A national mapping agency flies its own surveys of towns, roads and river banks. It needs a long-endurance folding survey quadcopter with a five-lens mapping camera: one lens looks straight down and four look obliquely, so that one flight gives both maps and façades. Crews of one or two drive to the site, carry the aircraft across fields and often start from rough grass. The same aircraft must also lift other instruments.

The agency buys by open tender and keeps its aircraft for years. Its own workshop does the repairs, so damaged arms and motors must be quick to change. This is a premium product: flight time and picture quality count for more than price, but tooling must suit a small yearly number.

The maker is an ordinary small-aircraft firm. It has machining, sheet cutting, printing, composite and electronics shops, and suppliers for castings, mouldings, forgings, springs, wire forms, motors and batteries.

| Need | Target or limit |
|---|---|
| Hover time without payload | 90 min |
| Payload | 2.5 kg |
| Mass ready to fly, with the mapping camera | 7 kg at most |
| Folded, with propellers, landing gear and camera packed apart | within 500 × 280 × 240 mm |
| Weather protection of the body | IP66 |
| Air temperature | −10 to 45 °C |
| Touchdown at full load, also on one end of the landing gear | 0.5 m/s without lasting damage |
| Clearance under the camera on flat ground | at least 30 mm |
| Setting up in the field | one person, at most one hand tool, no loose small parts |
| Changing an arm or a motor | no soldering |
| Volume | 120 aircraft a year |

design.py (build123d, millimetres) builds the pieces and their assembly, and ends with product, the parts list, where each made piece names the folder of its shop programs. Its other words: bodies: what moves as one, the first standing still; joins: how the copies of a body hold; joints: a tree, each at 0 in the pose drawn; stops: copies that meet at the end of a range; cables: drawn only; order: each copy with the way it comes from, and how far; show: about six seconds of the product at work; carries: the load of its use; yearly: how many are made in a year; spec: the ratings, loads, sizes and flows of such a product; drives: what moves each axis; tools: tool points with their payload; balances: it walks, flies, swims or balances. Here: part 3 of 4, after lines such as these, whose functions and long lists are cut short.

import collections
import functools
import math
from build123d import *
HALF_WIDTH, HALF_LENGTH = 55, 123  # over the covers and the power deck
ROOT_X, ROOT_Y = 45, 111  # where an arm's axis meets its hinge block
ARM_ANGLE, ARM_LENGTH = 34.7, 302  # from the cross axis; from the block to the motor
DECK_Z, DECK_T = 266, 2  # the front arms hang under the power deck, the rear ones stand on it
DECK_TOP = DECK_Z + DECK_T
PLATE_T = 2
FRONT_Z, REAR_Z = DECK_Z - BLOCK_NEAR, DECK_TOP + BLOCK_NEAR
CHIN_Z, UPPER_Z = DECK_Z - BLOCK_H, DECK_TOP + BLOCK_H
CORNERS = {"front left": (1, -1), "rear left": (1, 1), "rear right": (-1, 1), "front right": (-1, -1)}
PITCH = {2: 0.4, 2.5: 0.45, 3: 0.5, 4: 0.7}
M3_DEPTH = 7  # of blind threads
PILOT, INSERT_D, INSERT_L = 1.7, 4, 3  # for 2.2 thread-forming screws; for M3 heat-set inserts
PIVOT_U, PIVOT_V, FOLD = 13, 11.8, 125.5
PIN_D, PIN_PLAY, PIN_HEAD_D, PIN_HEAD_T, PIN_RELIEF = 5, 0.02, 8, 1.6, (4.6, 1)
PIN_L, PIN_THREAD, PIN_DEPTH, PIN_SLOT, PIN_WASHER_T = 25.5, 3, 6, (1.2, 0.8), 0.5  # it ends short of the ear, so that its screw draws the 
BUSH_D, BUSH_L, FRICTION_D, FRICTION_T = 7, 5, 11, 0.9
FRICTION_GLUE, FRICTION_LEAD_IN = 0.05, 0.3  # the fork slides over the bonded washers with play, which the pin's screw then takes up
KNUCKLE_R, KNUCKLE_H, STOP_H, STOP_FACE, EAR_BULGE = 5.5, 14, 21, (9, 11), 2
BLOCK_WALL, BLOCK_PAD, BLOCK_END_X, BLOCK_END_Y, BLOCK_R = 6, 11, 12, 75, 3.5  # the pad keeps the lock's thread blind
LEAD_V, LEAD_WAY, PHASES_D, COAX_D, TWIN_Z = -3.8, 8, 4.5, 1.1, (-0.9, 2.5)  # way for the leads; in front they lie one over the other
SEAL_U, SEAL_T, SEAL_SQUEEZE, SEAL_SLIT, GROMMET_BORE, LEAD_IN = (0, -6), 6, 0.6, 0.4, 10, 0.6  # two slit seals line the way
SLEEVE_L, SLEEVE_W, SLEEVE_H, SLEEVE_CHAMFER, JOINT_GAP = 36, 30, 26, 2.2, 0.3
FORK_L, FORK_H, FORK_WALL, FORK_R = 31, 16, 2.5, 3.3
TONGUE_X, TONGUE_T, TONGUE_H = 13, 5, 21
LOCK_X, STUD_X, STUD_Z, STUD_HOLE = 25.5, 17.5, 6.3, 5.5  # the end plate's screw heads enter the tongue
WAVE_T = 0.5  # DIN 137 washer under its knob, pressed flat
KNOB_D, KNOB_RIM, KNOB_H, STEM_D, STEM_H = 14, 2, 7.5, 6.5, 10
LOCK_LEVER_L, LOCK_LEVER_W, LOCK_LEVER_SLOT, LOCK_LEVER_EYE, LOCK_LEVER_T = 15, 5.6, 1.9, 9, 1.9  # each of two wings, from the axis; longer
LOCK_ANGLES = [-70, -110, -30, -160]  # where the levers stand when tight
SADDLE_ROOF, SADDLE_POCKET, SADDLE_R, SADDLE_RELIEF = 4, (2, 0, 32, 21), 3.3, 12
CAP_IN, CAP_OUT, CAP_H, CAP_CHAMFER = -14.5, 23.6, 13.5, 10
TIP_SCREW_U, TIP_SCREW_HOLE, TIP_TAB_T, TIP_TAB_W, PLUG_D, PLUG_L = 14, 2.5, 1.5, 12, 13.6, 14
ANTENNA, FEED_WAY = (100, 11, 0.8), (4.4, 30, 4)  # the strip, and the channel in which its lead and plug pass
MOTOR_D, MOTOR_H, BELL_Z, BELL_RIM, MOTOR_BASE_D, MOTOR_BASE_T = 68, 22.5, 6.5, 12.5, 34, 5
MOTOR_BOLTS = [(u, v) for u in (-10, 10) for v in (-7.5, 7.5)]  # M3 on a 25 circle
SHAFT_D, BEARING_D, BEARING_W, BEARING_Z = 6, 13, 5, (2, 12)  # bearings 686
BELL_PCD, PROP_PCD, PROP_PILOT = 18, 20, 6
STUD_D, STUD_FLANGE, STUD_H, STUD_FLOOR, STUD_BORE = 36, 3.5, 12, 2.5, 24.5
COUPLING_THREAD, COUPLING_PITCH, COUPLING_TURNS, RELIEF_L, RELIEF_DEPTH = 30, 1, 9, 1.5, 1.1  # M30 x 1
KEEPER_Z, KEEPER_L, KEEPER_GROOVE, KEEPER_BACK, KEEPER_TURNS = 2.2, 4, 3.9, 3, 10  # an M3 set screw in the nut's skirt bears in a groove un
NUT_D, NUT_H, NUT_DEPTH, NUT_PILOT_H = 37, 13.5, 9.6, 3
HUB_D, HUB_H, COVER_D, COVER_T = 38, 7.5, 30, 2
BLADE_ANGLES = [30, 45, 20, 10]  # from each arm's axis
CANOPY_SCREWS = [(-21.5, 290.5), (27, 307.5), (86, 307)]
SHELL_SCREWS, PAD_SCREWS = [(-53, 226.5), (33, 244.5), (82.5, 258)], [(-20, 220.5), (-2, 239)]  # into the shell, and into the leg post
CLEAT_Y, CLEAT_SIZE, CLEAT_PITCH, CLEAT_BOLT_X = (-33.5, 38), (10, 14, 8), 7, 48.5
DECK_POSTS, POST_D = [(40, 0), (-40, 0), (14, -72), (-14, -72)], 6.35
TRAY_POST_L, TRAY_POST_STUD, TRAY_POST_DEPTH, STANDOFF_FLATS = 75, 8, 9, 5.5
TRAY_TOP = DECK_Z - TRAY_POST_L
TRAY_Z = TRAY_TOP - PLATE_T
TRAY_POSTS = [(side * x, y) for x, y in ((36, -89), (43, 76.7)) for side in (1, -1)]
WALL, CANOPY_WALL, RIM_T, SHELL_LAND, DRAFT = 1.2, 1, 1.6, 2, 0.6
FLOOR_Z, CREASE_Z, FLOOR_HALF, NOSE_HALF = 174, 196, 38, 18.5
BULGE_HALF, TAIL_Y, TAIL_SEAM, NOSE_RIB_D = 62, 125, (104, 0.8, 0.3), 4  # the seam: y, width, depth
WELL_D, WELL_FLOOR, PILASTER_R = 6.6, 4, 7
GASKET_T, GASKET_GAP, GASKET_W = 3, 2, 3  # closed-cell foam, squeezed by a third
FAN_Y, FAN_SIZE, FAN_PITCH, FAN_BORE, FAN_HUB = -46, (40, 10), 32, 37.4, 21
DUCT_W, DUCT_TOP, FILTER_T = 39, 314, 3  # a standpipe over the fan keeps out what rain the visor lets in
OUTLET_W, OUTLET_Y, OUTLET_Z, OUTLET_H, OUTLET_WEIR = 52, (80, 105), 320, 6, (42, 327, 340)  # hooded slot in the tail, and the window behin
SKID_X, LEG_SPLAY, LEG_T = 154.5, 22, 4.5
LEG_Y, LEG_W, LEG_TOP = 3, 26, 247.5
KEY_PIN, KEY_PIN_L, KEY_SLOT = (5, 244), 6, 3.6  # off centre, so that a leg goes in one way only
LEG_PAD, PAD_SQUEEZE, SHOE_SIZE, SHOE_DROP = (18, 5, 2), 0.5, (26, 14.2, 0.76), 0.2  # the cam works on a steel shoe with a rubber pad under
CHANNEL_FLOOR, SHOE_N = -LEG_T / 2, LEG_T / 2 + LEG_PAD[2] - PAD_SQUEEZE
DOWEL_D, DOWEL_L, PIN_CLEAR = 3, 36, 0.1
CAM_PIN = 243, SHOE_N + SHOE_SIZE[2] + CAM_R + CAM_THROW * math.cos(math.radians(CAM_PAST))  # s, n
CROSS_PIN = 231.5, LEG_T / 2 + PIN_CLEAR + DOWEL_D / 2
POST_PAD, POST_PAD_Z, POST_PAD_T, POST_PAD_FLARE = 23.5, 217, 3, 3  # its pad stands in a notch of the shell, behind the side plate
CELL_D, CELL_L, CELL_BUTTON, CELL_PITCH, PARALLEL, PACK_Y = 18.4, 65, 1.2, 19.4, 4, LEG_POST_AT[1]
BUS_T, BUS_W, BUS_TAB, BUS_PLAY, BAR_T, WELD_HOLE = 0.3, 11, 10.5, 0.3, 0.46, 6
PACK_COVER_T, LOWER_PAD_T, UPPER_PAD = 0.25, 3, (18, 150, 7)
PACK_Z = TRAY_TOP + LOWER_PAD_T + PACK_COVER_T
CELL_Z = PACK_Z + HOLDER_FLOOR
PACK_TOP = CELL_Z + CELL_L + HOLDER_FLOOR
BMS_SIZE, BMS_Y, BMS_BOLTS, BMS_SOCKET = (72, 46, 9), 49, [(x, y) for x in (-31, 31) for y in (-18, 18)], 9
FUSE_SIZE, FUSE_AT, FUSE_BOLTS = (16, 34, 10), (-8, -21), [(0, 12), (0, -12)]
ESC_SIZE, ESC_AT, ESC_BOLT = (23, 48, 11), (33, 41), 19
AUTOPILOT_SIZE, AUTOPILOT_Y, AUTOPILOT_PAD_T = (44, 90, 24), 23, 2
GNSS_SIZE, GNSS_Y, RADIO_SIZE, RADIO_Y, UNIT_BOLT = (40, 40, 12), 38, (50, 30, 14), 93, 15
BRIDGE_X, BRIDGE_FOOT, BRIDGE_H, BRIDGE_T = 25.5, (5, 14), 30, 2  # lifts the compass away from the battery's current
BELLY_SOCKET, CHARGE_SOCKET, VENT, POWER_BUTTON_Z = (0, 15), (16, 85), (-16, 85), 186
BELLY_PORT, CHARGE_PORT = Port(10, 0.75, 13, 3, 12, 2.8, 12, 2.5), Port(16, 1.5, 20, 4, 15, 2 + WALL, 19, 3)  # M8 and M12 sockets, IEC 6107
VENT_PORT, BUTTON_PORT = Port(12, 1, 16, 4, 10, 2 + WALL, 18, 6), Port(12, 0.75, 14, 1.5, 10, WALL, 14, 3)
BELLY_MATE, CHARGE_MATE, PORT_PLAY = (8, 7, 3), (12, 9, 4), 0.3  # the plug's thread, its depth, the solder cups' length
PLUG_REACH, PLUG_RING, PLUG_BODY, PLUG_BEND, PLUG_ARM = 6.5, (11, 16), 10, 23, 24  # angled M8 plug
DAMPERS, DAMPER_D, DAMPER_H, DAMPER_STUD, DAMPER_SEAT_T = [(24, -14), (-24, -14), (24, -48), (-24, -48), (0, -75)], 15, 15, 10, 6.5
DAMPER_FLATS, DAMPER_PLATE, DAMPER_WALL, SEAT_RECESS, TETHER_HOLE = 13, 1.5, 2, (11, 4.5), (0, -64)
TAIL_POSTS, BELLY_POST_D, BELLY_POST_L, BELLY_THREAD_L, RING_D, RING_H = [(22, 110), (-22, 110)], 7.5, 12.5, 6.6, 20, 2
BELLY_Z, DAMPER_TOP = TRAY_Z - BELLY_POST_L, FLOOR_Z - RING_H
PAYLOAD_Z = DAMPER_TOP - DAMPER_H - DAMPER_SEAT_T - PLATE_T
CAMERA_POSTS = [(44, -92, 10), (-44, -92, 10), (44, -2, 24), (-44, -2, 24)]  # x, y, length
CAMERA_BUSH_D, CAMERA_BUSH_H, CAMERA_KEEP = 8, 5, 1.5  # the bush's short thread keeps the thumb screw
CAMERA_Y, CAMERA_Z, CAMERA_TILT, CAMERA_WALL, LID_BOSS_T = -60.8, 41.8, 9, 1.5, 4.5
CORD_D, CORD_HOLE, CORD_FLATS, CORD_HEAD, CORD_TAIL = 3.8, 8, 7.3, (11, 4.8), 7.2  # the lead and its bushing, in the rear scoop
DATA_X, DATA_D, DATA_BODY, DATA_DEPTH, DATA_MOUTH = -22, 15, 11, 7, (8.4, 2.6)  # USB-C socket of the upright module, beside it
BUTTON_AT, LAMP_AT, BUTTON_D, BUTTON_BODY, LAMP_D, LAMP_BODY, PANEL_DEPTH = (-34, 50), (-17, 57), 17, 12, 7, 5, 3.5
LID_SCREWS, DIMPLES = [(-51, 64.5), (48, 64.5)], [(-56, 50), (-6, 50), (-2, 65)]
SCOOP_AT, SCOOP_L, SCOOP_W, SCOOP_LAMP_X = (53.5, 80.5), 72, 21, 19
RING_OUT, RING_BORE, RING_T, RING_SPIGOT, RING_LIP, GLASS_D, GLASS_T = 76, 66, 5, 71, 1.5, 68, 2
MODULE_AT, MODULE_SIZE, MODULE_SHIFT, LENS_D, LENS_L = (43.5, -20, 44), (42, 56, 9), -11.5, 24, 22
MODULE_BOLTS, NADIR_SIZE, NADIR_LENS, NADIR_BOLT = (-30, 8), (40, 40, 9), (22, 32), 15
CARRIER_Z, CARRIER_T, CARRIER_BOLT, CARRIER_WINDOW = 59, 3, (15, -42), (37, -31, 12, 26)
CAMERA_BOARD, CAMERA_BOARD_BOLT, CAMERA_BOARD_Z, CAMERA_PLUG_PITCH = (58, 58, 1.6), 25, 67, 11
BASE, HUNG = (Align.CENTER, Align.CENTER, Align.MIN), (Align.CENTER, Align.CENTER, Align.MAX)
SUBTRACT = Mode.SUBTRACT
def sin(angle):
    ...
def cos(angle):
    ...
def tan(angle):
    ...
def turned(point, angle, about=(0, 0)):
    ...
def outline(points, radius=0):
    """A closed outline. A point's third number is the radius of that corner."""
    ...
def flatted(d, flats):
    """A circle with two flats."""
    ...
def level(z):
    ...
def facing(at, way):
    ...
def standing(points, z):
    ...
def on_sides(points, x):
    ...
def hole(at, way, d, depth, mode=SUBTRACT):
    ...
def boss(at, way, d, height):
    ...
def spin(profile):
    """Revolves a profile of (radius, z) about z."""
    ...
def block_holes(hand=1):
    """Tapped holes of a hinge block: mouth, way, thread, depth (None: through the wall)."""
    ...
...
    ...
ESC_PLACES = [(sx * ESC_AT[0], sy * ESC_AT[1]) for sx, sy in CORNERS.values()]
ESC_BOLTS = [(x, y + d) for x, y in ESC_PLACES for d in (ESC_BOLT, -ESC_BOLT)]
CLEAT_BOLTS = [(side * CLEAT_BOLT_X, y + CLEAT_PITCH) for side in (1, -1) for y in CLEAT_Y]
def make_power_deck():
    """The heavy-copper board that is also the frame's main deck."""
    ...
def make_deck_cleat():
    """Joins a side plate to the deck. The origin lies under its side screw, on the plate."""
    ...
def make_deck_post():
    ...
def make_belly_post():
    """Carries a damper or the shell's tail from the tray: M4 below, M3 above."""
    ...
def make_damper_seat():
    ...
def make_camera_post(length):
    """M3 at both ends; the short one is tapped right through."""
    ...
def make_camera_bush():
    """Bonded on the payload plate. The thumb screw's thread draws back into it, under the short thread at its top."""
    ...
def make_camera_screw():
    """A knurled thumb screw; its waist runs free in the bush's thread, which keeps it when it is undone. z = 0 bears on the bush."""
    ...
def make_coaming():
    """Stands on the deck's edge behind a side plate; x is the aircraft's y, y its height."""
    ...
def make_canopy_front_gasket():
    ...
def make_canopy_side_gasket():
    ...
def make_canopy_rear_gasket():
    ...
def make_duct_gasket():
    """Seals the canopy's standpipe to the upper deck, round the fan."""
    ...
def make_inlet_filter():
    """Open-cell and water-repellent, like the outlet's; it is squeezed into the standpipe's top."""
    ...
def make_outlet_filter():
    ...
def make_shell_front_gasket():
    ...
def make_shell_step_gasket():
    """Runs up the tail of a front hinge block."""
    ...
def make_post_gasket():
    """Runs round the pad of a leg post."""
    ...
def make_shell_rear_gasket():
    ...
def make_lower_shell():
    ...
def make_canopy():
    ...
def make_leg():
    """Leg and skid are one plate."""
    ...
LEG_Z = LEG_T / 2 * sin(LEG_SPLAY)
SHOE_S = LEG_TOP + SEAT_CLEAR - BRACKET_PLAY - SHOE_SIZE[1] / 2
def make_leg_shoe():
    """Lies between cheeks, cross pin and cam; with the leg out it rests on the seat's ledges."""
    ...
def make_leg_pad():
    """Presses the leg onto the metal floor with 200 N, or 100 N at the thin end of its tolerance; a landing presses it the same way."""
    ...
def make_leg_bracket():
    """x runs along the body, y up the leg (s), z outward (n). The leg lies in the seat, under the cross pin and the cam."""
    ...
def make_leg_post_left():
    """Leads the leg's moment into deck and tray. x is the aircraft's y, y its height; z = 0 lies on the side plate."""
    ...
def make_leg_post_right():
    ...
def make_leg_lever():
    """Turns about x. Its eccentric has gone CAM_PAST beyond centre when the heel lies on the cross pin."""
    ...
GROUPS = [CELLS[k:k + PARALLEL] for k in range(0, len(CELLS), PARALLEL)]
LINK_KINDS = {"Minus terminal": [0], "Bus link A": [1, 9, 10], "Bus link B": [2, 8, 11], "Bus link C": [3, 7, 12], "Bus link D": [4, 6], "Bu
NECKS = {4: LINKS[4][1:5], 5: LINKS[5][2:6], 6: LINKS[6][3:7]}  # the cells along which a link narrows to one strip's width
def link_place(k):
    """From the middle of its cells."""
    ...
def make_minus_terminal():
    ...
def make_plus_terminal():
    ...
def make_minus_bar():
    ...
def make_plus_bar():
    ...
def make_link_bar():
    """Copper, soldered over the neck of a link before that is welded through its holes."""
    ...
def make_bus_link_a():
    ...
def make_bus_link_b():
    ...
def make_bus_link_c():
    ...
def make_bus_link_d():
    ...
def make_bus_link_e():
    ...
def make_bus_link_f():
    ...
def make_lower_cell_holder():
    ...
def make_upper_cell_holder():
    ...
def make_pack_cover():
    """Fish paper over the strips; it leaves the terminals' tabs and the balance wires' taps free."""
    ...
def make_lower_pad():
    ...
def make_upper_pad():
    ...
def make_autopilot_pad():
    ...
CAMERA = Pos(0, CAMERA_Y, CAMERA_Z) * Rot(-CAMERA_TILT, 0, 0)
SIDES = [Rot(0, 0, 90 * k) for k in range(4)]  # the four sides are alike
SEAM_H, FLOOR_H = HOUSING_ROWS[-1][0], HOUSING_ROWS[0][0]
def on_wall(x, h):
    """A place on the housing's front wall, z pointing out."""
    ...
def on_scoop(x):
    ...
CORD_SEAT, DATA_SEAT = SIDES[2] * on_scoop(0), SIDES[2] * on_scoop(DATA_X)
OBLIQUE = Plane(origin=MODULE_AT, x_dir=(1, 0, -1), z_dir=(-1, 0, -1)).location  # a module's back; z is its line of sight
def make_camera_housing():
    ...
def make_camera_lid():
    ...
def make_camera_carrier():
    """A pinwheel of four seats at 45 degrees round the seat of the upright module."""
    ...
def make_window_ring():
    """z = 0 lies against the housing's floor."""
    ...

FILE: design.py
def make_camera_board():
    with BuildPart() as board:
        extrude(window(0, 0, *CAMERA_BOARD[:2]), CAMERA_BOARD[2])
        with GridLocations(2 * CAMERA_BOARD_BOLT, 2 * CAMERA_BOARD_BOLT, 2, 2):
            Hole(1.25)
    return board.part


# ================================================================ bought units and standard parts
def round_part(profile):
    with BuildPart() as part:
        spin(profile)
    return part.part


def make_screw(d, length, head_d, head_h, key=0, dome=False):
    """The origin is under the head; without a key it has a cross recess."""
    with BuildPart() as screw:
        head = [(head_d / 2, 0.2 * head_h), (0.42 * head_d, 0.6 * head_h), (0.25 * head_d, head_h)] if dome else [(head_d / 2, 0.9 * head_h), (0.45 * head_d, head_h)]
        spin([(0, -length), (0.38 * d, -length), (d / 2, 0.12 * d - length), (d / 2, 0), (head_d / 2, 0), *head, (0, head_h)])
        with BuildSketch(level(head_h)):
            if key:
                RegularPolygon(key / 2, 6, major_radius=False)
            else:
                Rectangle(0.5 * head_d, 0.5)
                Rectangle(0.5, 0.5 * head_d)
        extrude(amount=-0.6 * head_h, mode=SUBTRACT)
    return screw.part


HEADS = {"ISO7380 M2.5": (4.7, 1.4, 1.5, True), "ISO7380 M3": (5.7, 1.65, 2, True), "ISO7380 M4": (7.6, 2.2, 2.5, True),
         "ISO4762 M2": (3.8, 2, 1.5), "ISO4762 M3": (5.5, 3, 2.5), "TAPPING 2.2": (4.2, 1.8, 0, True)}


def make_keeper():
    """ISO 4026 M3; the origin is on its top face."""
    with BuildPart() as screw:
        spin([(0, -KEEPER_L), (1.15, -KEEPER_L), (1.5, 0.35 - KEEPER_L), (1.5, 0), (0, 0)])
        with BuildSketch():
            RegularPolygon(0.75, 6, major_radius=False)
        extrude(amount=-1.5, mode=SUBTRACT)
    return screw.part


@functools.cache
def make_standard_screw(name):
    kind, length = name.split("x")
    return make_screw(float(kind.split()[1].lstrip("M")), float(length), *HEADS[kind])


def make_nut(d, flats, height, collar=0):
    with BuildPart() as nut:
        with BuildSketch():
            RegularPolygon(flats / 2, 6, major_radius=False)
        extrude(amount=height)
        if collar:
            Cylinder(0.47 * flats, height + collar, align=BASE)
        Hole(d / 2)
    return nut.part


def make_sleeve(outside, bore, length, start=0):
    return round_part([(bore / 2, start), (outside / 2, start), (outside / 2, start + length), (bore / 2, start + length)])


def make_clip(groove, outside, thickness):
    with BuildPart() as clip:
        with BuildSketch():
            Circle(outside / 2)
            Circle(groove / 2, mode=SUBTRACT)
            add(outline([(0, -0.42 * groove), (outside, -0.7 * groove), (outside, 0.7 * groove), (0, 0.42 * groove)]), mode=SUBTRACT)
        extrude(amount=thickness)
    return clip.part


def make_hinge_bush():
    with BuildPart() as bush:
        Cylinder(BUSH_D / 2, BUSH_L, align=BASE)
        chamfer(bush.edges().filter_by(GeomType.CIRCLE), 0.6, 0.6 * tan(20), reference=bush.faces().filter_by(GeomType.CYLINDER)[0])
        Cylinder(PIN_D / 2, 3 * BUSH_L, mode=SUBTRACT)
        chamfer(bush.edges().filter_by(GeomType.CIRCLE).filter_by(lambda e: abs(e.radius - PIN_D / 2) < 0.01), 0.2)
        with Locations((0, -BUSH_D / 2, 0)):
            Box(0.16, BUSH_D, 3 * BUSH_L, mode=SUBTRACT)  # the joint of its strip
    return bush.part


def make_dowel(length):
    r = DOWEL_D / 2
    return round_part([(0, 0), (r - 0.3, 0), (r, 0.3), (r, length - 0.3), (r - 0.3, length), (0, length)])


STANDOFFS = {"Tray post": (TRAY_POST_L, TRAY_POST_STUD, TRAY_POST_DEPTH)}


def make_standoff(length, stud, depth):
    """M3, tapped below, with its stud on top."""
    with BuildPart() as post:
        with BuildSketch():
            RegularPolygon(STANDOFF_FLATS / 2, 6, major_radius=False)
        extrude(amount=length)
        Cylinder(1.5, length + stud, align=BASE)
        hole((0, 0, 0), (0, 0, 1), 3, depth)
    return post.part


def make_cell():
    r, shoulder = CELL_D / 2, CELL_L - CELL_BUTTON
    return round_part([(0, 0), (r - 0.4, 0), (r, 0.5), (r, shoulder - 0.5), (r - 0.4, shoulder), (3.3, shoulder), (3.3, CELL_L), (0, CELL_L)])


def cased_unit(size, bolts=(), fins=0, sockets=()):
    """An electronic unit in its case, with M3 holes below, fins on top, and sockets (x, y) in its sides."""
    width, length, height = size
    with BuildPart() as unit:
        extrude(window(0, 0, width, length, 2.5), height)
        chamfer(unit.edges().group_by(Axis.Z)[-1], 0.8)
        for x, y in bolts:
            hole((x, y, 0), (0, 0, 1), 3, 5.5)
        if fins:
            with Locations((0, 0, height)):
                with GridLocations(3.4, 1, fins, 1):
                    Box(1.8, length, 5, mode=SUBTRACT)
        for x, y in sockets:
            with Locations((x, y, height / 2)):
                Box(4, 8, 4, mode=SUBTRACT)
    return unit.part


def make_speed_controller():
    return cased_unit(ESC_SIZE, [(0, ESC_BOLT), (0, -ESC_BOLT)], fins=6)


def make_autopilot():
    return cased_unit(AUTOPILOT_SIZE, sockets=[(side * AUTOPILOT_SIZE[0] / 2, y) for y in (-30, 0, 30) for side in (1, -1)])


def make_satellite_receiver():
    return cased_unit(GNSS_SIZE, [(UNIT_BOLT, 0), (-UNIT_BOLT, 0)], sockets=[(GNSS_SIZE[0] / 2, 0)])


def make_radio():
    return cased_unit(RADIO_SIZE, [(UNIT_BOLT, 0), (-UNIT_BOLT, 0)], fins=12, sockets=[(side * RADIO_SIZE[0] / 2, y) for y in (-6, 6) for side in (1, -1)])


def make_protection_board():
    return cased_unit(BMS_SIZE, BMS_BOLTS, sockets=[(side * BMS_SIZE[0] / 2, BMS_SOCKET) for side in (1, -1)])


def make_main_fuse():
    return cased_unit(FUSE_SIZE, FUSE_BOLTS)


def make_fan_frame():
    """It blows out past its struts, at z = 0."""
    side, depth = FAN_SIZE
    with BuildPart() as frame:
        extrude(window(0, 0, side, side), depth)
        Hole(FAN_BORE / 2)
        Cylinder(FAN_HUB / 2, 2, align=BASE)
        with PolarLocations((FAN_BORE + FAN_HUB) / 4, 3, 90):
            Box((FAN_BORE - FAN_HUB) / 2 + 1, 3.8, 2, align=BASE)
        with GridLocations(FAN_PITCH, FAN_PITCH, 2, 2):
            Hole(3.5 / 2)
    return frame.part


def make_fan_rotor():
    with BuildPart() as rotor:
        with Locations((0, 0, 6)):
            Cylinder(FAN_HUB / 2, 7)
            with PolarLocations(FAN_BORE / 2 - 5.2, 7):
                Box(8, 9, 0.8, rotation=(38, 0, 0))
    return rotor.part


def make_antenna():
    length, width, thickness = ANTENNA
    with BuildPart() as antenna:
        Box(width, length, thickness, align=(Align.CENTER, Align.MIN, Align.MIN))
        with Locations((0, 0, 0)):
            Box(2.4, 8, 3 * thickness, mode=SUBTRACT)
    return antenna.part


def make_port(port, bore, well, cups=0):
    """Socket, vent or button; z = 0 is the panel's outside, where a rubber ring in its flange seals it."""
    r, rim = port.thread / 2, port.flange / 2
    back = [(0, -port.tail - cups), (bore / 4, -port.tail - cups), (bore / 4, -port.tail)] if cups else [(0, -port.tail)]
    return round_part([*back, (r, -port.tail), (r, 0), (rim, 0), (rim, port.face - 0.6), (rim - 0.6, port.face), (bore / 2, port.face), (bore / 2, port.face - well), (0, port.face - well)])


def make_port_nut(port):
    return make_nut(port.thread, port.nut_flats, port.nut_t)


def make_socket_cap():
    r = CHARGE_MATE[0] / 2
    return round_part([(0, -PLUG_REACH), (r, -PLUG_REACH), (r, 0), (r + 1.5, 0), (r + 1.5, 2.5), (r + 1, 3), (0, 3)])


def make_camera_plug():
    """z = 0 is the front of its threaded ring; the lead leaves along x."""
    r, ring, body = BELLY_MATE[0] / 2, PLUG_RING[0] / 2, PLUG_BODY / 2
    with BuildPart() as plug:
        spin([(0, 0), (r, 0), (r, PLUG_REACH), (ring, PLUG_REACH), (ring, PLUG_RING[1]), (body, PLUG_RING[1]), (body, PLUG_BEND + body, 3), (0, PLUG_BEND + body)])
        boss((0, 0, PLUG_BEND), (1, 0, 0), PLUG_BODY - 1.6, PLUG_ARM)
        hole((PLUG_ARM, 0, PLUG_BEND), (-1, 0, 0), CORD_D, 2)
    return plug.part


def make_cord_bushing():
    """Snaps into the lid and grips the lead; z = 0 is the panel's outside."""
    r, barb = CORD_HOLE / 2, -CAMERA_WALL - 0.1
    with BuildPart() as bushing:
        spin([(CORD_D / 2, -CORD_TAIL), (r - 0.9, -CORD_TAIL), (r + 0.5, barb), (r - 0.1, barb), (r - 0.1, 0), (CORD_D / 2, 0)])
        Box(2 * CORD_HOLE, CORD_FLATS - 0.2, 2 * CORD_TAIL, mode=Mode.INTERSECT)
        extrude(flatted(CORD_HEAD[0], CORD_FLATS + 2.4), CORD_HEAD[1])
        Hole(CORD_D / 2)
    return bushing.part


def make_button():
    return round_part([(0, -PANEL_DEPTH), (BUTTON_BODY / 2, -PANEL_DEPTH), (BUTTON_BODY / 2, 0), (BUTTON_D / 2, 0), (BUTTON_D / 2, 0.5), (7, 1.3), (5.6, 1.3), (5.6, 0.3), (4.6, 0.3), (4.6, 1.1), (0, 1.4)])


def make_lamp():
    return round_part([(0, -PANEL_DEPTH), (LAMP_BODY / 2, -PANEL_DEPTH), (LAMP_BODY / 2, 0), (LAMP_D / 2, 0), (LAMP_D / 2, 0.5), (2.2, 1.2), (0, 1.5)])


def make_data_socket():
    with BuildPart() as socket:
        spin([(0, -DATA_DEPTH), (DATA_BODY / 2, -DATA_DEPTH), (DATA_BODY / 2, 0), (DATA_D / 2, 0), (DATA_D / 2, 1), (0, 1)])
        with BuildSketch(level(1)):
            SlotOverall(*DATA_MOUTH)
        extrude(amount=-6.5, mode=SUBTRACT)
    return socket.part


def make_damper():
    """A hollow bellows between two plates; it hangs from its stud, and a spanner takes the upper plate. z = 0 is its upper face."""
    r, top, low = DAMPER_D / 2, -DAMPER_PLATE, DAMPER_PLATE - DAMPER_H
    with BuildPart() as damper:
        spin([(0, DAMPER_STUD), (2, DAMPER_STUD), (2, top), (r - 1, top), (r, -DAMPER_H / 2), (r - 1, low), (r, low), (r, -DAMPER_H), (2, -DAMPER_H), (2, 4 - DAMPER_H), (0, 4 - DAMPER_H),
              (0, 5 - DAMPER_H), (r - 1 - DAMPER_WALL, 5 - DAMPER_H), (r - DAMPER_WALL, -DAMPER_H / 2), (r - 1 - DAMPER_WALL, top - 1), (0, top - 1)])
        with BuildSketch():
            RegularPolygon(DAMPER_FLATS / 2, 6, major_radius=False)
        extrude(amount=-DAMPER_PLATE)
    return damper.part


def camera_module(size, shift, lens, bolts):
    """Sensor body and lens; z = 0 is its back."""
    with BuildPart() as module:
        extrude(window(0, shift, *size[:2], 2), size[2])
        r, end = lens[0] / 2, size[2] + lens[1]
        spin([(0, 1), (r, 1), (r, end - 9), (r - 0.6, end - 9), (r - 0.6, end - 7), (r, end - 7), (r, end), (r - 2, end), (r - 3, end - 2), (0, end - 1)])
        for x, y in bolts:
            hole((x, y, 0), (0, 0, 1), 2, 4.5)
        for x, length in ((-14, 9), (-2, 3), (4, 3), (15, 8)):  # ports in its edge
            with Locations((x, shift + size[1] / 2, size[2] / 2)):
                Box(length, 5, 3, mode=SUBTRACT)
    return module.part


def make_oblique_module():
    return camera_module(MODULE_SIZE, -MODULE_SHIFT, (LENS_D, LENS_L), [(0, -y) for y in MODULE_BOLTS])


def make_upright_module():
    return camera_module(NADIR_SIZE, 0, NADIR_LENS, [(NADIR_BOLT, 0), (-NADIR_BOLT, 0)])


def make_window_glass():
    return round_part([(0, 0), (GLASS_D / 2, 0), (GLASS_D / 2, GLASS_T), (0, GLASS_T)])


# ================================================================ where the copies stand
UP, DOWN, FLIP = (0, 0, 1), (0, 0, -1), Rot(180, 0, 0)
HANDS = [-sx * sy for sx, sy in CORNERS.values()]  # 1: arm and rotor turn anticlockwise, so that the motor's reaction holds the arm open and its lean adds to the yaw
ROOTS = [Pos(sx * ROOT_X, sy * ROOT_Y, REAR_Z if sy > 0 else FRONT_Z) for sx, sy in CORNERS.values()]
ARMS = [root * Rot(0, 0, math.degrees(math.atan2(sy * sin(ARM_ANGLE), sx * cos(ARM_ANGLE)))) for root, (sx, sy) in zip(ROOTS, CORNERS.values())]
PIVOTS = [arm * Pos(PIVOT_U, hand * PIVOT_V, 0) for arm, hand in zip(ARMS, HANDS)]
TIPS = [arm * Pos(ARM_LENGTH, 0, 0) for arm in ARMS]
MOTORS = [tip * MOTOR_ON_TIP for tip in TIPS]
BELLS = [motor * Rot(0, 0, angle) for motor, angle in zip(MOTORS, BLADE_ANGLES)]
STUDS = [bell * Pos(0, 0, MOTOR_H) for bell in BELLS]
NUTS = [stud * Pos(0, 0, STUD_FLANGE) for stud in STUDS]
KEEPERS = [nut * facing((COUPLING_THREAD / 2 - RELIEF_DEPTH + KEEPER_L, 0, KEEPER_Z), (1, 0, 0)) for nut in NUTS]
HUBS = [nut * Pos(0, 0, NUT_H) for nut in NUTS]
LOCKS = [Plane(origin=(sx * LOCK_X, sy * (HALF_LENGTH + TONGUE_T + WAVE_T), root.position.Z), x_dir=(cos(angle), 0, sin(angle)), z_dir=(0, sy, 0)).location
         for root, (sx, sy), angle in zip(ROOTS, CORNERS.values(), LOCK_ANGLES)]
ENDS = [Plane(origin=(0, sy * (HALF_LENGTH - PLATE_T), z), x_dir=(1, 0, 0), z_dir=(0, sy, 0)).location for sy, z in ((-1, FRONT_Z), (1, REAR_Z))]
FLANKS = [Plane(origin=(side * HALF_WIDTH, 0, 0), x_dir=(0, side, 0), z_dir=(side, 0, 0)).location for side in (1, -1)]
LEGS = [Plane(origin=(side * SKID_X, 0, LEG_Z), x_dir=(0, 1, 0), z_dir=(cos(LEG_SPLAY), 0, side * sin(LEG_SPLAY))).location for side in (1, -1)]
BRACKETS = [Plane(origin=(side * SKID_X, LEG_Y, LEG_Z), x_dir=(0, side, 0), z_dir=(side * cos(LEG_SPLAY), 0, sin(LEG_SPLAY))).location for side in (1, -1)]
DECK_EDGES = [Plane.YZ.offset(x).location for x in (HALF_WIDTH - GASKET_W, -HALF_WIDTH)]
PACK = Pos(0, PACK_Y, 0)
PORTS = {"Belly socket": (BELLY_PORT, facing((*BELLY_SOCKET, DAMPER_TOP), DOWN)), "Charge socket": (CHARGE_PORT, facing((*CHARGE_SOCKET, DAMPER_TOP), DOWN)),
         "Membrane vent": (VENT_PORT, facing((*VENT, DAMPER_TOP), DOWN)), "Power button": (BUTTON_PORT, facing((0, TAIL_Y, POWER_BUTTON_Z), (0, 1, 0)))}
CAMERA_PLUG = Plane(origin=(*BELLY_SOCKET, DAMPER_TOP - BELLY_PORT.face + PLUG_REACH), x_dir=(-1, 0, 0), z_dir=DOWN).location
FRONT, REAR, CLOCKWISE, ANTICLOCKWISE = (0, 3), (1, 2), (1, 3), (0, 2)
UNIT_Z, FAN = UPPER_Z + PLATE_T, Pos(0, FAN_Y, UPPER_Z - FAN_SIZE[1])


def hanging(points, z):
    return [Pos(p[0], p[1], z) * FLIP for p in points]


def on_each(places, *offsets):
    return [place * step for place in places for step in offsets]


def on_circle(diameter, z, start=0):
    return [Pos(*turned((diameter / 2, 0), start + 90 * k), z) for k in range(4)]


def seal_places(arms):
    return [ARMS[k] * Plane(origin=(u, HANDS[k] * LEAD_V, 0), x_dir=UP, z_dir=(-1, 0, 0)).location for k in arms for u in SEAL_U]


def link_places(kind):
    return [PACK * Pos(0, 0, CELL_Z + CELL_L if k % 2 else CELL_Z - BUS_T) * link_place(k) for k in LINK_KINDS[kind]]


def neck_places():
    return [PACK * Pos((cells[0][0] + cells[-1][0]) / 2, cells[0][1], CELL_Z + CELL_L + BUS_T if k % 2 else CELL_Z - BUS_T - BAR_T) for k, cells in NECKS.items()]


def cell_places():
    """Odd groups stand with their plus down."""
    return [PACK * Pos(*cell, CELL_Z + CELL_L) * FLIP if k % 2 else PACK * Pos(*cell, CELL_Z) for k, group in enumerate(GROUPS) for cell in group]


CAMERA_SIDES = on_each([CAMERA], *SIDES)
PLACES = {
    "Power deck": [Pos(0, 0, DECK_Z)],
    "Hinge block A": [ROOTS[0], ROOTS[1] * FLIP],
    "Hinge block B": [ROOTS[2] * FLIP, ROOTS[3]],
    "Hinge bush": on_each(PIVOTS, Pos(0, 0, KNUCKLE_H / 2 - BUSH_L), FLIP * Pos(0, 0, KNUCKLE_H / 2 - BUSH_L)),
    "Friction washer": on_each(PIVOTS, Pos(0, 0, KNUCKLE_H / 2 + FRICTION_GLUE), FLIP * Pos(0, 0, KNUCKLE_H / 2 + FRICTION_GLUE)),
    "Lead seal": seal_places(REAR),
    "Twin lead seal": seal_places(FRONT),
    "Block screw": standing(FRONT_BOLTS, DECK_TOP) + hanging(REAR_BOLTS, DECK_Z),
    "Deck cleat": standing([(HALF_WIDTH, y) for y in CLEAT_Y], DECK_TOP) + [Pos(-HALF_WIDTH, y, DECK_TOP + CLEAT_SIZE[2]) * Rot(0, 180, 0) for y in CLEAT_Y],
    "Deck post": standing(DECK_POSTS, DECK_TOP),
    "Deck screw": hanging(CLEAT_BOLTS + DECK_POSTS, DECK_Z),
    "Speed controller": standing(ESC_PLACES, DECK_TOP),
    "Controller screw": hanging(ESC_BOLTS, DECK_Z),
    "Tray post": standing(TRAY_POSTS, TRAY_TOP),
    "Post nut": standing(TRAY_POSTS, DECK_TOP),
    "Cell": cell_places(),
    **{kind: link_places(kind) for kind in LINK_KINDS},
    "Minus bar": on_each(link_places("Minus terminal"), Pos(0, 0, -BAR_T)),
    "Plus bar": on_each(link_places("Plus terminal"), Pos(0, 0, -BAR_T)),
    "Link bar": neck_places(),
    "Lower cell holder": [PACK * Pos(0, 0, PACK_Z)],
    "Upper cell holder": [PACK * Pos(0, 0, PACK_TOP)],
    "Pack cover": [PACK * Pos(0, 0, z) for z in (PACK_Z - PACK_COVER_T, PACK_TOP)],
    "Lower pad": [Pos(0, 0, TRAY_TOP)],
    "Upper pad": [PACK * Pos(0, 0, PACK_TOP + PACK_COVER_T)],
    "Battery tray": [Pos(0, 0, TRAY_Z)],
    "Belly post": standing(BELLY_POSTS, BELLY_Z),
    "Protection board": hanging([(0, BMS_Y)], TRAY_Z),
    "Main fuse": hanging([FUSE_AT], TRAY_Z),
    "Belly screw": standing(TRAY_BOLTS, TRAY_TOP),
    "Tray screw": hanging(TRAY_POSTS + LEG_POSTS, TRAY_Z),
    "Upper deck": [Pos(0, 0, UPPER_Z)],
    "Upper deck screw": standing(DECK_POSTS + REAR_BOLTS, UNIT_Z),
    "Autopilot pad": [Pos(0, AUTOPILOT_Y, UNIT_Z)],
    "Autopilot": [Pos(0, AUTOPILOT_Y, UNIT_Z + AUTOPILOT_PAD_T)],
    "Receiver bridge": [Pos(0, GNSS_Y, UNIT_Z)],
    "Bridge screw": hanging(BRIDGE_BOLTS, UPPER_Z),
    "Satellite receiver": [Pos(0, GNSS_Y, UNIT_Z + BRIDGE_H)],
    "Radio": [Pos(0, RADIO_Y, UNIT_Z)],
    "Unit screw": hanging(GNSS_BOLTS, UNIT_Z + BRIDGE_H - BRIDGE_T) + hanging(RADIO_BOLTS, UPPER_Z),
    "Fan frame": [FAN],
    "Fan rotor": [FAN],
    "Fan screw": standing(FAN_BOLTS, UNIT_Z),
    "Fan nut": hanging(FAN_BOLTS, FAN.position.Z),
    "Duct gasket": [Pos(0, FAN_Y, UNIT_Z)],
    "Inlet filter": [Pos(0, FAN_Y, DUCT_TOP - FILTER_T)],
    "Outlet filter": [Plane.XZ.location * Pos(0, sum(OUTLET_WEIR[1:]) / 2, CANOPY_WALL - OUTLET_Y[0])],
    "Chin tie": [Pos(0, 0, CHIN_Z - PLATE_T)],
    "Chin screw": hanging(FRONT_BOLTS[:2], CHIN_Z - PLATE_T),
    "End plate": ENDS,
    "End screw": on_each(ENDS, *[Pos(x, z, PLATE_T) for x in (STUD_X, -STUD_X) for z in (STUD_Z, -STUD_Z)]),
    "Coaming": DECK_EDGES,
    "Canopy front gasket": [Pos(0, 0, DECK_TOP)],
    "Canopy side gasket": DECK_EDGES,
    "Canopy rear gasket": [Pos(0, 0, UPPER_Z)],
    "Shell front gasket": [Pos(0, 0, CHIN_Z - GASKET_T)],
    "Shell step gasket": [Plane.XZ.location * Pos(x, CHIN_Z, BLOCK_END_Y - GASKET_T) for x in (HALF_WIDTH - GASKET_W, -HALF_WIDTH)],
    "Shell rear gasket": [Pos(0, 0, DECK_Z - GASKET_T)],
    "Lower shell": [Pos()],
    "Canopy": [Pos()],
    "Shell insert": on_sides(SHELL_SCREWS, HALF_WIDTH),
    "Canopy insert": on_sides(CANOPY_SCREWS, HALF_WIDTH),
    "Shell screw": hanging(FRONT_BOLTS[2:], CHIN_Z - WELL_FLOOR),
    "Tail screw": hanging(TAIL_POSTS, FLOOR_Z),
    **{name: [place] for name, (port, place) in PORTS.items()},
    **{f"{name} nut": [place * FLIP * Pos(0, 0, port.panel)] for name, (port, place) in PORTS.items()},
    "Socket cap": hanging([CHARGE_SOCKET], DAMPER_TOP - CHARGE_PORT.face),
    "Side plate left": FLANKS[:1],
    "Side plate right": FLANKS[1:],

    "Side screw": on_sides(SIDE_SCREWS, HALF_WIDTH + PLATE_T),
    "Cover screw": on_sides(COVER_SCREWS, HALF_WIDTH + PLATE_T),
    "Leg post left": FLANKS[:1],
    "Leg post right": FLANKS[1:],
    "Leg post screw": standing(LEG_POSTS, DECK_TOP),
    "Post gasket": DECK_EDGES,
    "Leg bracket": BRACKETS,
    "Bracket screw": [place * FLIP for place in on_sides(LEG_SCREWS, HALF_WIDTH - POST_PAD_T)],
    "Key pin": [bracket * Pos(side * KEY_PIN[0], KEY_PIN[1], CHANNEL_FLOOR - KEY_PIN_L / 2) for bracket, side in zip(BRACKETS, (1, -1))],
    "Bracket pin": on_each(BRACKETS, *[facing((-DOWEL_L / 2, s, n), (1, 0, 0)) for s, n in (CROSS_PIN, CAM_PIN)]),
    "Leg shoe": on_each(BRACKETS, Pos(0, SHOE_S, SHOE_N)),
    "Leg pad": on_each(BRACKETS, Pos(0, CAM_PIN[0], SHOE_N - LEG_PAD[2])),
    "Leg lever": on_each(BRACKETS, Pos(0, *CAM_PIN)),
    "Leg": LEGS,
    "Arm root": [arm if hand > 0 else arm * FLIP for arm, hand in zip(ARMS, HANDS)],
    "Root grommet": on_each(ARMS, facing((FORK_L, 0, 0), (1, 0, 0))),
    "Hinge pin": on_each(PIVOTS, Pos(0, 0, -SLEEVE_H / 2)),
    "Pin washer": on_each(PIVOTS, Pos(0, 0, SLEEVE_H / 2)),
    "Pin screw": on_each(PIVOTS, Pos(0, 0, SLEEVE_H / 2 + PIN_WASHER_T)),
    "Wave washer": on_each(LOCKS, Pos(0, 0, -WAVE_T)),
    "Lock screw": LOCKS,
    "Lock lever": on_each(LOCKS, Pos(0, 0, STEM_H)),
    "Lever washer": on_each(LOCKS, Pos(0, 0, STEM_H + LOCK_LEVER_T)),
    "Lever screw": on_each(LOCKS, Pos(0, 0, STEM_H + LOCK_LEVER_T + 0.3)),
    "Arm tube": ARMS,
    "Motor saddle": MOTORS,
    "Clamp cap": TIPS,
    "Clamp nut": on_each(MOTORS, *[Pos(seat) * Rot(0, 0, 90) for seat in CLAMP_NUTS]),
    "Clamp screw": on_each(MOTORS, *[Pos(seat) * FLIP for seat in CLAMP_HEADS]),
    "Fin": [TIPS[k] for k in FRONT],
    "End cap": [TIPS[k] for k in REAR],
    "Antenna": [TIPS[k] * ANTENNA_ON_TIP for k in FRONT],
    "Tip screw": on_each(TIPS, Pos(TIP_SCREW_U, 0, -CAP_H - TIP_TAB_T) * FLIP),
    "Motor base": MOTORS,
    "Motor stator": MOTORS,
    "Motor windings": MOTORS,
    "Motor bearing": on_each(MOTORS, *[Pos(0, 0, z) for z in BEARING_Z]),
    "Motor bell": BELLS,
    "Motor shaft": BELLS,
    "Motor clip": on_each(BELLS, Pos(0, 0, BEARING_Z[0] - 0.72)),
    "Motor screw": on_each(MOTORS, *hanging(MOTOR_BOLTS, -SADDLE_ROOF)),
    "Coupling stud left-hand": [STUDS[k] for k in CLOCKWISE],
    "Coupling stud right-hand": [STUDS[k] for k in ANTICLOCKWISE],
    "Stud screw": on_each(STUDS, *on_circle(BELL_PCD, STUD_FLOOR)),
    "Coupling nut left-hand": [NUTS[k] for k in CLOCKWISE],
    "Coupling nut right-hand": [NUTS[k] for k in ANTICLOCKWISE],
    "Keeper": KEEPERS,
    "Propeller CW": [HUBS[k] for k in CLOCKWISE],
    "Propeller CCW": [HUBS[k] for k in ANTICLOCKWISE],
    "Propeller cover": on_each(HUBS, Pos(0, 0, HUB_H)),
    "Propeller screw": on_each(HUBS, *on_circle(PROP_PCD, HUB_H + COVER_T, 45)),
    "Damper": standing(DAMPERS[:-1], DAMPER_TOP),
    "Front damper": standing(DAMPERS[-1:], DAMPER_TOP),
    "Damper seat": standing(DAMPERS, PAYLOAD_Z + PLATE_T),
    "Payload plate": [Pos(0, 0, PAYLOAD_Z)],
    "Damper screw": hanging(DAMPERS, PAYLOAD_Z),
    "Short camera post": [Pos(x, y, PAYLOAD_Z - length) for x, y, length in CAMERA_POSTS[:2]],
    "Long camera post": [Pos(x, y, PAYLOAD_Z - length) for x, y, length in CAMERA_POSTS[2:]],
    "Post screw": [Pos(x, y, PAYLOAD_Z - length - LID_BOSS_T) * FLIP for x, y, length in CAMERA_POSTS],
    "Camera bush": standing(CAMERA_POSTS, PAYLOAD_Z + PLATE_T),
    "Camera screw": standing(CAMERA_POSTS, PAYLOAD_Z + PLATE_T + CAMERA_BUSH_H),
    "Camera lid": [CAMERA],
    "Cord bushing": [CAMERA * CORD_SEAT],
    "Data socket": [CAMERA * DATA_SEAT],
    "Camera plug": [CAMERA_PLUG],
    "Camera housing": [CAMERA],
    "Camera carrier": [CAMERA],
    "Oblique module": on_each(CAMERA_SIDES, OBLIQUE),
    "Upright module": [CAMERA * Pos(0, 0, CARRIER_Z) * Rot(0, 180, 0)],
    "Module screw": on_each(CAMERA_SIDES, *[OBLIQUE * Pos(0, -y, -CARRIER_T) * FLIP for y in MODULE_BOLTS]) + on_each([CAMERA], *standing([(NADIR_BOLT, 0), (-NADIR_BOLT, 0)], CARRIER_Z + CARRIER_T)),
    "Camera board": [CAMERA * Pos(0, 0, CAMERA_BOARD_Z)],
    "Board screw": on_each(CAMERA_SIDES, Pos(CAMERA_BOARD_BOLT, CAMERA_BOARD_BOLT, CAMERA_BOARD_Z + CAMERA_BOARD[2])),
    "Carrier screw": on_each(CAMERA_SIDES, Pos(*CARRIER_BOLT, CARRIER_Z) * FLIP),
    "Housing screw": on_each(CAMERA_SIDES, *[on_wall(*at) for at in LID_SCREWS]),
    "Window ring": [CAMERA * Pos(0, 0, FLOOR_H)],
    "Window glass": [CAMERA * Pos(0, 0, FLOOR_H + RING_LIP - RING_T)],
    "Camera button": on_each(CAMERA_SIDES, on_wall(*BUTTON_AT)) + [CAMERA * on_scoop(0)],
    "Camera lamp": on_each(CAMERA_SIDES, on_wall(*LAMP_AT)) + [CAMERA * on_scoop(SCOOP_LAMP_X)],
}

SCREWS = {  # stainless; in metal they are set with threadlocker, which also seals those that pass through a wall
    "Block screw": "ISO7380 M3x8", "Deck screw": "ISO7380 M3x8", "Controller screw": "ISO7380 M3x6", "Belly screw": "ISO7380 M3x6", "Tray screw": "ISO7380 M3x8", "Upper deck screw": "ISO7380 M3x8",
    "Unit screw": "ISO7380 M3x6", "Chin screw": "ISO7380 M3x8", "End screw": "ISO7380 M2.5x8", "Shell screw": "ISO4762 M3x10", "Tail screw": "ISO7380 M4x8", "Side screw": "ISO7380 M3x8",
    "Cover screw": "ISO7380 M3x5", "Bracket screw": "ISO7380 M3x10", "Lever screw": "ISO4762 M2x4", "Clamp screw": "ISO7380 M2.5x10", "Tip screw": "TAPPING 2.2x13", "Motor screw": "ISO4762 M3x8",
    "Stud screw": "ISO4762 M3x6", "Propeller screw": "ISO7380 M3x14", "Damper screw": "ISO7380 M4x12", "Post screw": "ISO4762 M3x8",
    "Module screw": "ISO4762 M2x6", "Board screw": "TAPPING 2.2x6.5", "Carrier screw": "TAPPING 2.2x9.5", "Housing screw": "TAPPING 2.2x6.5",
    "Leg post screw": "ISO7380 M3x8", "Bridge screw": "TAPPING 2.2x6.5", "Fan screw": "ISO7380 M3x16", "Pin screw": "ISO7380 M3x6",
}


def copies(name, piece=None):
    piece = make_standard_screw(SCREWS[name]) if piece is None else piece
    return [place * piece for place in PLACES[name]]


if __name__ == "__main__":
    assembly = Compound(children=[
        *copies("Power deck", make_power_deck()),  # Power deck
        *copies("Hinge block A", make_hinge_block_a()),  # Hinge block A
        *copies("Hinge block B", make_hinge_block_b()),  # Hinge block B
        *copies("Hinge bush", make_hinge_bush()),  # Hinge bush
        *copies("Friction washer", make_friction_washer()),  # Friction washer
        *copies("Lead seal", make_lead_seal()),  # Lead seal
        *copies("Twin lead seal", make_twin_lead_seal()),  # Twin lead seal
        *copies("Block screw"),  # Block screw
        *copies("Deck cleat", make_deck_cleat()),  # Deck cleat
        *copies("Deck post", make_deck_post()),  # Deck post
        *copies("Deck screw"),  # Deck screw
        *copies("Speed controller", make_speed_controller()),  # Speed controller
        *copies("Controller screw"),  # Controller screw
        *copies("Tray post", make_standoff(*STANDOFFS["Tray post"])),  # Tray post
        *copies("Post nut", make_nut(3, 5.5, 2.4, 1.6)),  # Post nut
        *copies("Cell", make_cell()),  # Cell
        *copies("Minus terminal", make_minus_terminal()),  # Minus terminal
        *copies("Plus terminal", make_plus_terminal()),  # Plus terminal
        *copies("Minus bar", make_minus_bar()),  # Minus bar
        *copies("Plus bar", make_plus_bar()),  # Plus bar
        *copies("Link bar", make_link_bar()),  # Link bar
        *copies("Bus link A", make_bus_link_a()),  # Bus link A
        *copies("Bus link B", make_bus_link_b()),  # Bus link B
        *copies("Bus link C", make_bus_link_c()),  # Bus link C
        *copies("Bus link D", make_bus_link_d()),  # Bus link D
        *copies("Bus link E", make_bus_link_e()),  # Bus link E
        *copies("Bus link F", make_bus_link_f()),  # Bus link F
        *copies("Lower cell holder", make_lower_cell_holder()),  # Lower cell holder
        *copies("Upper cell holder", make_upper_cell_holder()),  # Upper cell holder
        *copies("Pack cover", make_pack_cover()),  # Pack cover
        *copies("Lower pad", make_lower_pad()),  # Lower pad
        *copies("Upper pad", make_upper_pad()),  # Upper pad
        *copies("Battery tray", make_battery_tray()),  # Battery tray
        *copies("Belly post", make_belly_post()),  # Belly post
        *copies("Protection board", make_protection_board()),  # Protection board
        *copies("Main fuse", make_main_fuse()),  # Main fuse
        *copies("Belly screw"),  # Belly screw
        *copies("Tray screw"),  # Tray screw
        *copies("Upper deck", make_upper_deck()),  # Upper deck
        *copies("Upper deck screw"),  # Upper deck screw
        *copies("Autopilot pad", make_autopilot_pad()),  # Autopilot pad
        *copies("Autopilot", make_autopilot()),  # Autopilot
        *copies("Receiver bridge", make_receiver_bridge()),  # Receiver bridge
        *copies("Bridge screw"),  # Bridge screw
        *copies("Satellite receiver", make_satellite_receiver()),  # Satellite receiver
        *copies("Radio", make_radio()),  # Radio
        *copies("Unit screw"),  # Unit screw
        *copies("Fan frame", make_fan_frame()),  # Fan frame
        *copies("Fan rotor", make_fan_rotor()),  # Fan rotor
        *copies("Fan screw"),  # Fan screw
        *copies("Fan nut", make_nut(3, 5.5, 2.4, 1.6)),  # Fan nut
        *copies("Duct gasket", make_duct_gasket()),  # Duct gasket
        *copies("Inlet filter", make_inlet_filter()),  # Inlet filter
        *copies("Outlet filter", make_outlet_filter()),  # Outlet filter
        *copies("Chin tie", make_chin_tie()),  # Chin tie
        *copies("Chin screw"),  # Chin screw
        *copies("End plate", make_end_plate()),  # End plate
        *copies("End screw"),  # End screw
        *copies("Coaming", make_coaming()),  # Coaming
        *copies("Canopy front gasket", make_canopy_front_gasket()),  # Canopy front gasket
        *copies("Canopy side gasket", make_canopy_side_gasket()),  # Canopy side gasket
        *copies("Canopy rear gasket", make_canopy_rear_gasket()),  # Canopy rear gasket
        *copies("Shell front gasket", make_shell_front_gasket()),  # Shell front gasket
        *copies("Shell step gasket", make_shell_step_gasket()),  # Shell step gasket
        *copies("Shell rear gasket", make_shell_rear_gasket()),  # Shell rear gasket
        *copies("Lower shell", make_lower_shell()),  # Lower shell
        *copies("Canopy", make_canopy()),  # Canopy
        *copies("Shell insert", make_sleeve(INSERT_D, 3, INSERT_L, -INSERT_L)),  # Shell insert
        *copies("Canopy insert", make_sleeve(INSERT_D, 3, INSERT_L, -INSERT_L)),  # Canopy insert
        *copies("Shell screw"),  # Shell screw
        *copies("Tail screw"),  # Tail screw
        *copies("Belly socket", make_port(BELLY_PORT, *BELLY_MATE)),  # Belly socket
        *copies("Belly socket nut", make_port_nut(BELLY_PORT)),  # Belly socket nut
        *copies("Charge socket", make_port(CHARGE_PORT, *CHARGE_MATE)),  # Charge socket
        *copies("Charge socket nut", make_port_nut(CHARGE_PORT)),  # Charge socket nut
        *copies("Socket cap", make_socket_cap()),  # Socket cap
        *copies("Membrane vent", make_port(VENT_PORT, 10, 0.5)),  # Membrane vent
        *copies("Membrane vent nut", make_port_nut(VENT_PORT)),  # Membrane vent nut
        *copies("Power button", make_port(BUTTON_PORT, 9, 0.3)),  # Power button
        *copies("Power button nut", make_port_nut(BUTTON_PORT)),  # Power button nut
        *copies("Side plate left", make_side_plate_left()),  # Side plate left
        *copies("Side plate right", make_side_plate_right()),  # Side plate right
        *copies("Side screw"),  # Side screw
        *copies("Cover screw"),  # Cover screw
        *copies("Leg post left", make_leg_post_left()),  # Leg post left
        *copies("Leg post right", make_leg_post_right()),  # Leg post right
        *copies("Leg post screw"),  # Leg post screw
        *copies("Post gasket", make_post_gasket()),  # Post gasket
        *copies("Leg bracket", make_leg_bracket()),  # Leg bracket
        *copies("Bracket screw"),  # Bracket screw
        *copies("Bracket pin", make_dowel(DOWEL_L)),  # Bracket pin
        *copies("Key pin", make_dowel(KEY_PIN_L)),  # Key pin
        *copies("Leg shoe", make_leg_shoe()),  # Leg shoe
        *copies("Leg pad", make_leg_pad()),  # Leg pad
        *copies("Leg lever", make_leg_lever()),  # Leg lever
        *copies("Leg", make_leg()),  # Leg
        *copies("Arm root", make_arm_root()),  # Arm root
        *copies("Root grommet", make_root_grommet()),  # Root grommet
        *copies("Hinge pin", make_hinge_pin()),  # Hinge pin
        *copies("Pin washer", make_sleeve(7, 3.2, PIN_WASHER_T)),  # Pin washer
        *copies("Pin screw"),  # Pin screw
        *copies("Wave washer", make_sleeve(9, 4.3, WAVE_T)),  # Wave washer
        *copies("Lock screw", make_lock_screw()),  # Lock screw
        *copies("Lock lever", make_lock_lever()),  # Lock lever
        *copies("Lever washer", make_sleeve(5, 2.2, 0.3)),  # Lever washer
        *copies("Lever screw"),  # Lever screw
        *copies("Arm tube", make_arm_tube()),  # Arm tube
        *copies("Motor saddle", make_motor_saddle()),  # Motor saddle
        *copies("Clamp cap", make_clamp_cap()),  # Clamp cap
        *copies("Clamp nut", make_nut(2.5, 5, 2, 0.75)),  # Clamp nut
        *copies("Clamp screw"),  # Clamp screw
        *copies("Fin", make_fin()),  # Fin
        *copies("End cap", make_end_cap()),  # End cap
        *copies("Antenna", make_antenna()),  # Antenna
        *copies("Tip screw"),  # Tip screw
        *copies("Motor base", make_motor_base()),  # Motor base
        *copies("Motor stator", make_motor_stator()),  # Motor stator
        *copies("Motor windings", make_motor_windings()),  # Motor windings
        *copies("Motor bearing", make_motor_bearing()),  # Motor bearing
        *copies("Motor bell", make_motor_bell()),  # Motor bell
        *copies("Motor shaft", make_motor_shaft()),  # Motor shaft
        *copies("Motor clip", make_clip(4, 9, 0.7)),  # Motor clip
        *copies("Motor screw"),  # Motor screw
        *copies("Coupling stud left-hand", make_coupling_stud()),  # Coupling stud left-hand
        *copies("Coupling stud right-hand", make_coupling_stud()),  # Coupling stud right-hand
        *copies("Stud screw"),  # Stud screw
        *copies("Coupling nut left-hand", make_coupling_nut()),  # Coupling nut left-hand
        *copies("Coupling nut right-hand", make_coupling_nut()),  # Coupling nut right-hand
        *copies("Keeper", make_keeper()),  # Keeper
        *copies("Propeller CW", make_propeller_cw()),  # Propeller CW
        *copies("Propeller CCW", make_propeller_ccw()),  # Propeller CCW
        *copies("Propeller cover", make_propeller_cover()),  # Propeller cover
        *copies("Propeller screw"),  # Propeller screw
        *copies("Damper", make_damper()),  # Damper
        *copies("Front damper", make_damper()),  # Front damper
        *copies("Damper seat", make_damper_seat()),  # Damper seat
        *copies("Payload plate", make_payload_plate()),  # Payload plate
        *copies("Damper screw"),  # Damper screw
        *copies("Short camera post", make_camera_post(CAMERA_POSTS[0][2])),  # Short camera post
        *copies("Long camera post", make_camera_post(CAMERA_POSTS[2][2])),  # Long camera post
        *copies("Post screw"),  # Post screw
        *copies("Camera bush", make_camera_bush()),  # Camera bush
        *copies("Camera screw", make_camera_screw()),  # Camera screw
        *copies("Camera lid", make_camera_lid()),  # Camera lid
        *copies("Cord bushing", make_cord_bushing()),  # Cord bushing
        *copies("Data socket", make_data_socket()),  # Data socket
        *copies("Camera plug", make_camera_plug()),  # Camera plug
        *copies("Camera housing", make_camera_housing()),  # Camera housing
        *copies("Camera carrier", make_camera_carrier()),  # Camera carrier
        *copies("Oblique module", make_oblique_module()),  # Oblique module
        *copies("Upright module", make_upright_module()),  # Upright module
        *copies("Module screw"),  # Module screw
        *copies("Camera board", make_camera_board()),  # Camera board
        *copies("Board screw"),  # Board screw
        *copies("Carrier screw"),  # Carrier screw
        *copies("Housing screw"),  # Housing screw
        *copies("Window ring", make_window_ring()),  # Window ring
        *copies("Window glass", make_window_glass()),  # Window glass
        *copies("Camera button", make_button()),  # Camera button
        *copies("Camera lamp", make_lamp()),  # Camera lamp
    ])


# ================================================================ the product
CARBON, ALLOY, HARD_ALLOY = "phenolic laminate", "aluminium 6061-T6", "aluminium 7075-T6"
PREPREG = "insulation winding"
STAINLESS, HARD_STAINLESS = "stainless steel 303", "stainless steel 420"
WEAVE, ANODISED, BLACK, GOLD, RED = "#2e3032 plastic", "#1f2022 anodised", "#232325 plastic", "#e2bd7c paint", "#8c1a24 paint"
FAN_UNIT = "axial fan 40 x 40 x 10, 12 V 1.2 W, 15 m3/h, potted, with its lead and plug"
MOTOR = "brushless outrunner motor 6007, 130 KV, 14S, 24 slots, 28 magnets, 18 A peak"
TORQUE, PEAK_TORQUE, TOP_RPM, THRUST = 0.6, 1.2, 5000, 43  # still air takes the peak torque at 4,200 rpm and that thrust; in a climb the propeller turns faster


def made(material, finish, *names, threads=()):
    return {name: {"folder": name.lower().replace(" ", "_").replace("-", "_"), "material": material, "finish": finish, **({"threads": threads} if threads else {})} for name in names}


def bought(name, what, material, finish, grams, *threads):
    return {name: {"bought": what, "material": material, "finish": finish, "grams": grams, **({"threads": list(threads)} if threads else {})}}


def thread(male, d, start, end, pitch=None):
    return {"male": male, "d": d, "pitch": pitch or PITCH[d], "from": list(start), "to": list(end)}


def bolt_holes(points, d, z0, z1):
    return [thread(False, d, (x, y, z0), (x, y, z1)) for x, y in points]


def standoff(name, material, finish, grams):
    length, stud, depth = STANDOFFS[name]
    what = f"male-female hexagon standoff M3 x {length} + {stud}, {STANDOFF_FLATS} across flats, {material}"
    return bought(name, what, material, finish, grams, thread(True, 3, (0, 0, length), (0, 0, length + stud)), thread(False, 3, (0, 0, 0), (0, 0, depth)))


def post_threads(length):
    """Of a camera post, from both ends."""
    depth = min(M3_DEPTH, length / 2)
    return [thread(False, 3, (0, 0, 0), (0, 0, depth)), thread(False, 3, (0, 0, length), (0, 0, length - depth))]


def panel_unit(name, what, material, finish, grams, mate=None):
    """A socket, vent or button, and the nut that is sold with it."""
    port = PORTS[name][0]
    threads = [thread(True, port.thread, (0, 0, 0), (0, 0, -port.tail), port.pitch), *([thread(False, mate[0], (0, 0, port.face), (0, 0, port.face - mate[1]), 1)] if mate else [])]
    nut = f"panel nut M{port.thread} x {port.pitch}, {port.nut_flats} across flats, {port.nut_t} thick"
    return bought(name, what, material, finish, grams[0], *threads) | bought(f"{name} nut", nut, material, finish, grams[1], thread(False, port.thread, (0, 0, 0), (0, 0, port.nut_t), port.pitch))


def named(*names):
    return [f"{name}-{k + 1}" for name in names for k in range(len(PLACES[name]))]


def share(k, *names, among=4):
    """The copies of these pieces that belong to arm (or side) k."""
    return [copy for name in names for i, copy in enumerate(named(name)) if i * among // len(PLACES[name]) == k]


def handed(k, clockwise, anticlockwise):
    return f"{clockwise if k in CLOCKWISE else anticlockwise}-{k // 2 + 1}"


def place_of(copy):
    name, _, number = copy.rpartition("-")
    return PLACES[name][int(number) - 1]


def point(place, *at):
    return [round(v, 3) for v in (place * Pos(*at)).position]


def way(place, *along):
    return [round(v, 5) for v in ((place * Pos(*along)).position - place.position).normalized()]


def put(what, direction=None, travel=30):
    what = [what] if isinstance(what, str) else what
    return [{"put": what, **({"from": list(direction), "travel": travel} if direction else {})}]


def along_own(what, direction=UP, travel=25):
    """Steps that bring each copy in along its own axis; those that share a way go in together."""
    ways = {}
    for copy in what:
        ways.setdefault(tuple(way(place_of(copy), *direction)), []).append(copy)
    return [{"put": group, "from": list(direction), "travel": travel} for direction, group in ways.items()]


def put_by(what, *moves):
    """A step of several straight moves, from the copy's place outward."""
    return [{"put": [what], "path": [[round(v, 3) for v in move] for move in moves]}]


def group(name, steps, direction, travel):
    return [{"group": name, "steps": steps}, *put("@" + name, direction, travel)]


BLOCKS = named("Hinge block A", "Hinge block B")
TIP_COVERS = ["Fin-1", "End cap-1", "End cap-2", "Fin-2"]
STUD_COPIES = [handed(k, "Coupling stud left-hand", "Coupling stud right-hand") for k in range(4)]
NUT_COPIES = [handed(k, "Coupling nut left-hand", "Coupling nut right-hand") for k in range(4)]
PROPELLERS = [handed(k, "Propeller CW", "Propeller CCW") for k in range(4)]
MOTOR_FIXED, MOTOR_TURNING = ("Motor base", "Motor stator", "Motor windings", "Motor bearing"), ("Motor bell", "Motor shaft", "Motor clip")
LINK_COPIES = {k: f"{kind}-{i + 1}" for kind, ks in LINK_KINDS.items() for i, k in enumerate(ks)}
LINK_BARS = dict(zip(NECKS, named("Link bar")))
SEALS = [share(FRONT.index(k), "Twin lead seal", among=2) if k in FRONT else share(REAR.index(k), "Lead seal", among=2) for k in range(4)]
LEG_SIDES = ("left", "right")
BLOCK_THREADS = {hand: [thread(False, d, at, Vector(at) + Vector(to) * (depth or BLOCK_WALL)) for at, to, d, depth in block_holes(hand)] for hand in (1, -1)}
STUD_THREAD = thread(True, COUPLING_THREAD, (0, 0, STUD_FLANGE + KEEPER_GROOVE), (0, 0, STUD_H), COUPLING_PITCH)
NUT_THREAD = thread(False, COUPLING_THREAD, (0, 0, 0), (0, 0, NUT_DEPTH - RELIEF_L), COUPLING_PITCH)
GASKETS = {"Canopy front gasket": ["Power deck-1"], "Canopy side gasket": named("Coaming"), "Canopy rear gasket": ["End plate-2"],
           "Shell front gasket": ["End plate-1"], "Shell step gasket": [BLOCKS[k] for k in FRONT], "Shell rear gasket": ["Power deck-1"],
           "Post gasket": named("Leg post left", "Leg post right"), "Duct gasket": ["Upper deck-1"]}  # what each copy sticks to

HARDWARE = {"Post nut": "ISO10511 M3", "Fan nut": "ISO10511 M3", "Clamp nut": "ISO10511 M2.5", "Pin washer": "ISO7089 M3", "Lever washer": "ISO7089 M2", "Wave washer": "DIN137 M4",
            "Keeper": "ISO4026 M3x4"}  # keeper, pin screw, lock screw and camera screw have a nylon patch on the thread
DAMPER_THREADS = thread(True, 4, (0, 0, 0), (0, 0, DAMPER_STUD)), thread(False, 4, (0, 0, -DAMPER_H), (0, 0, 4 - DAMPER_H))
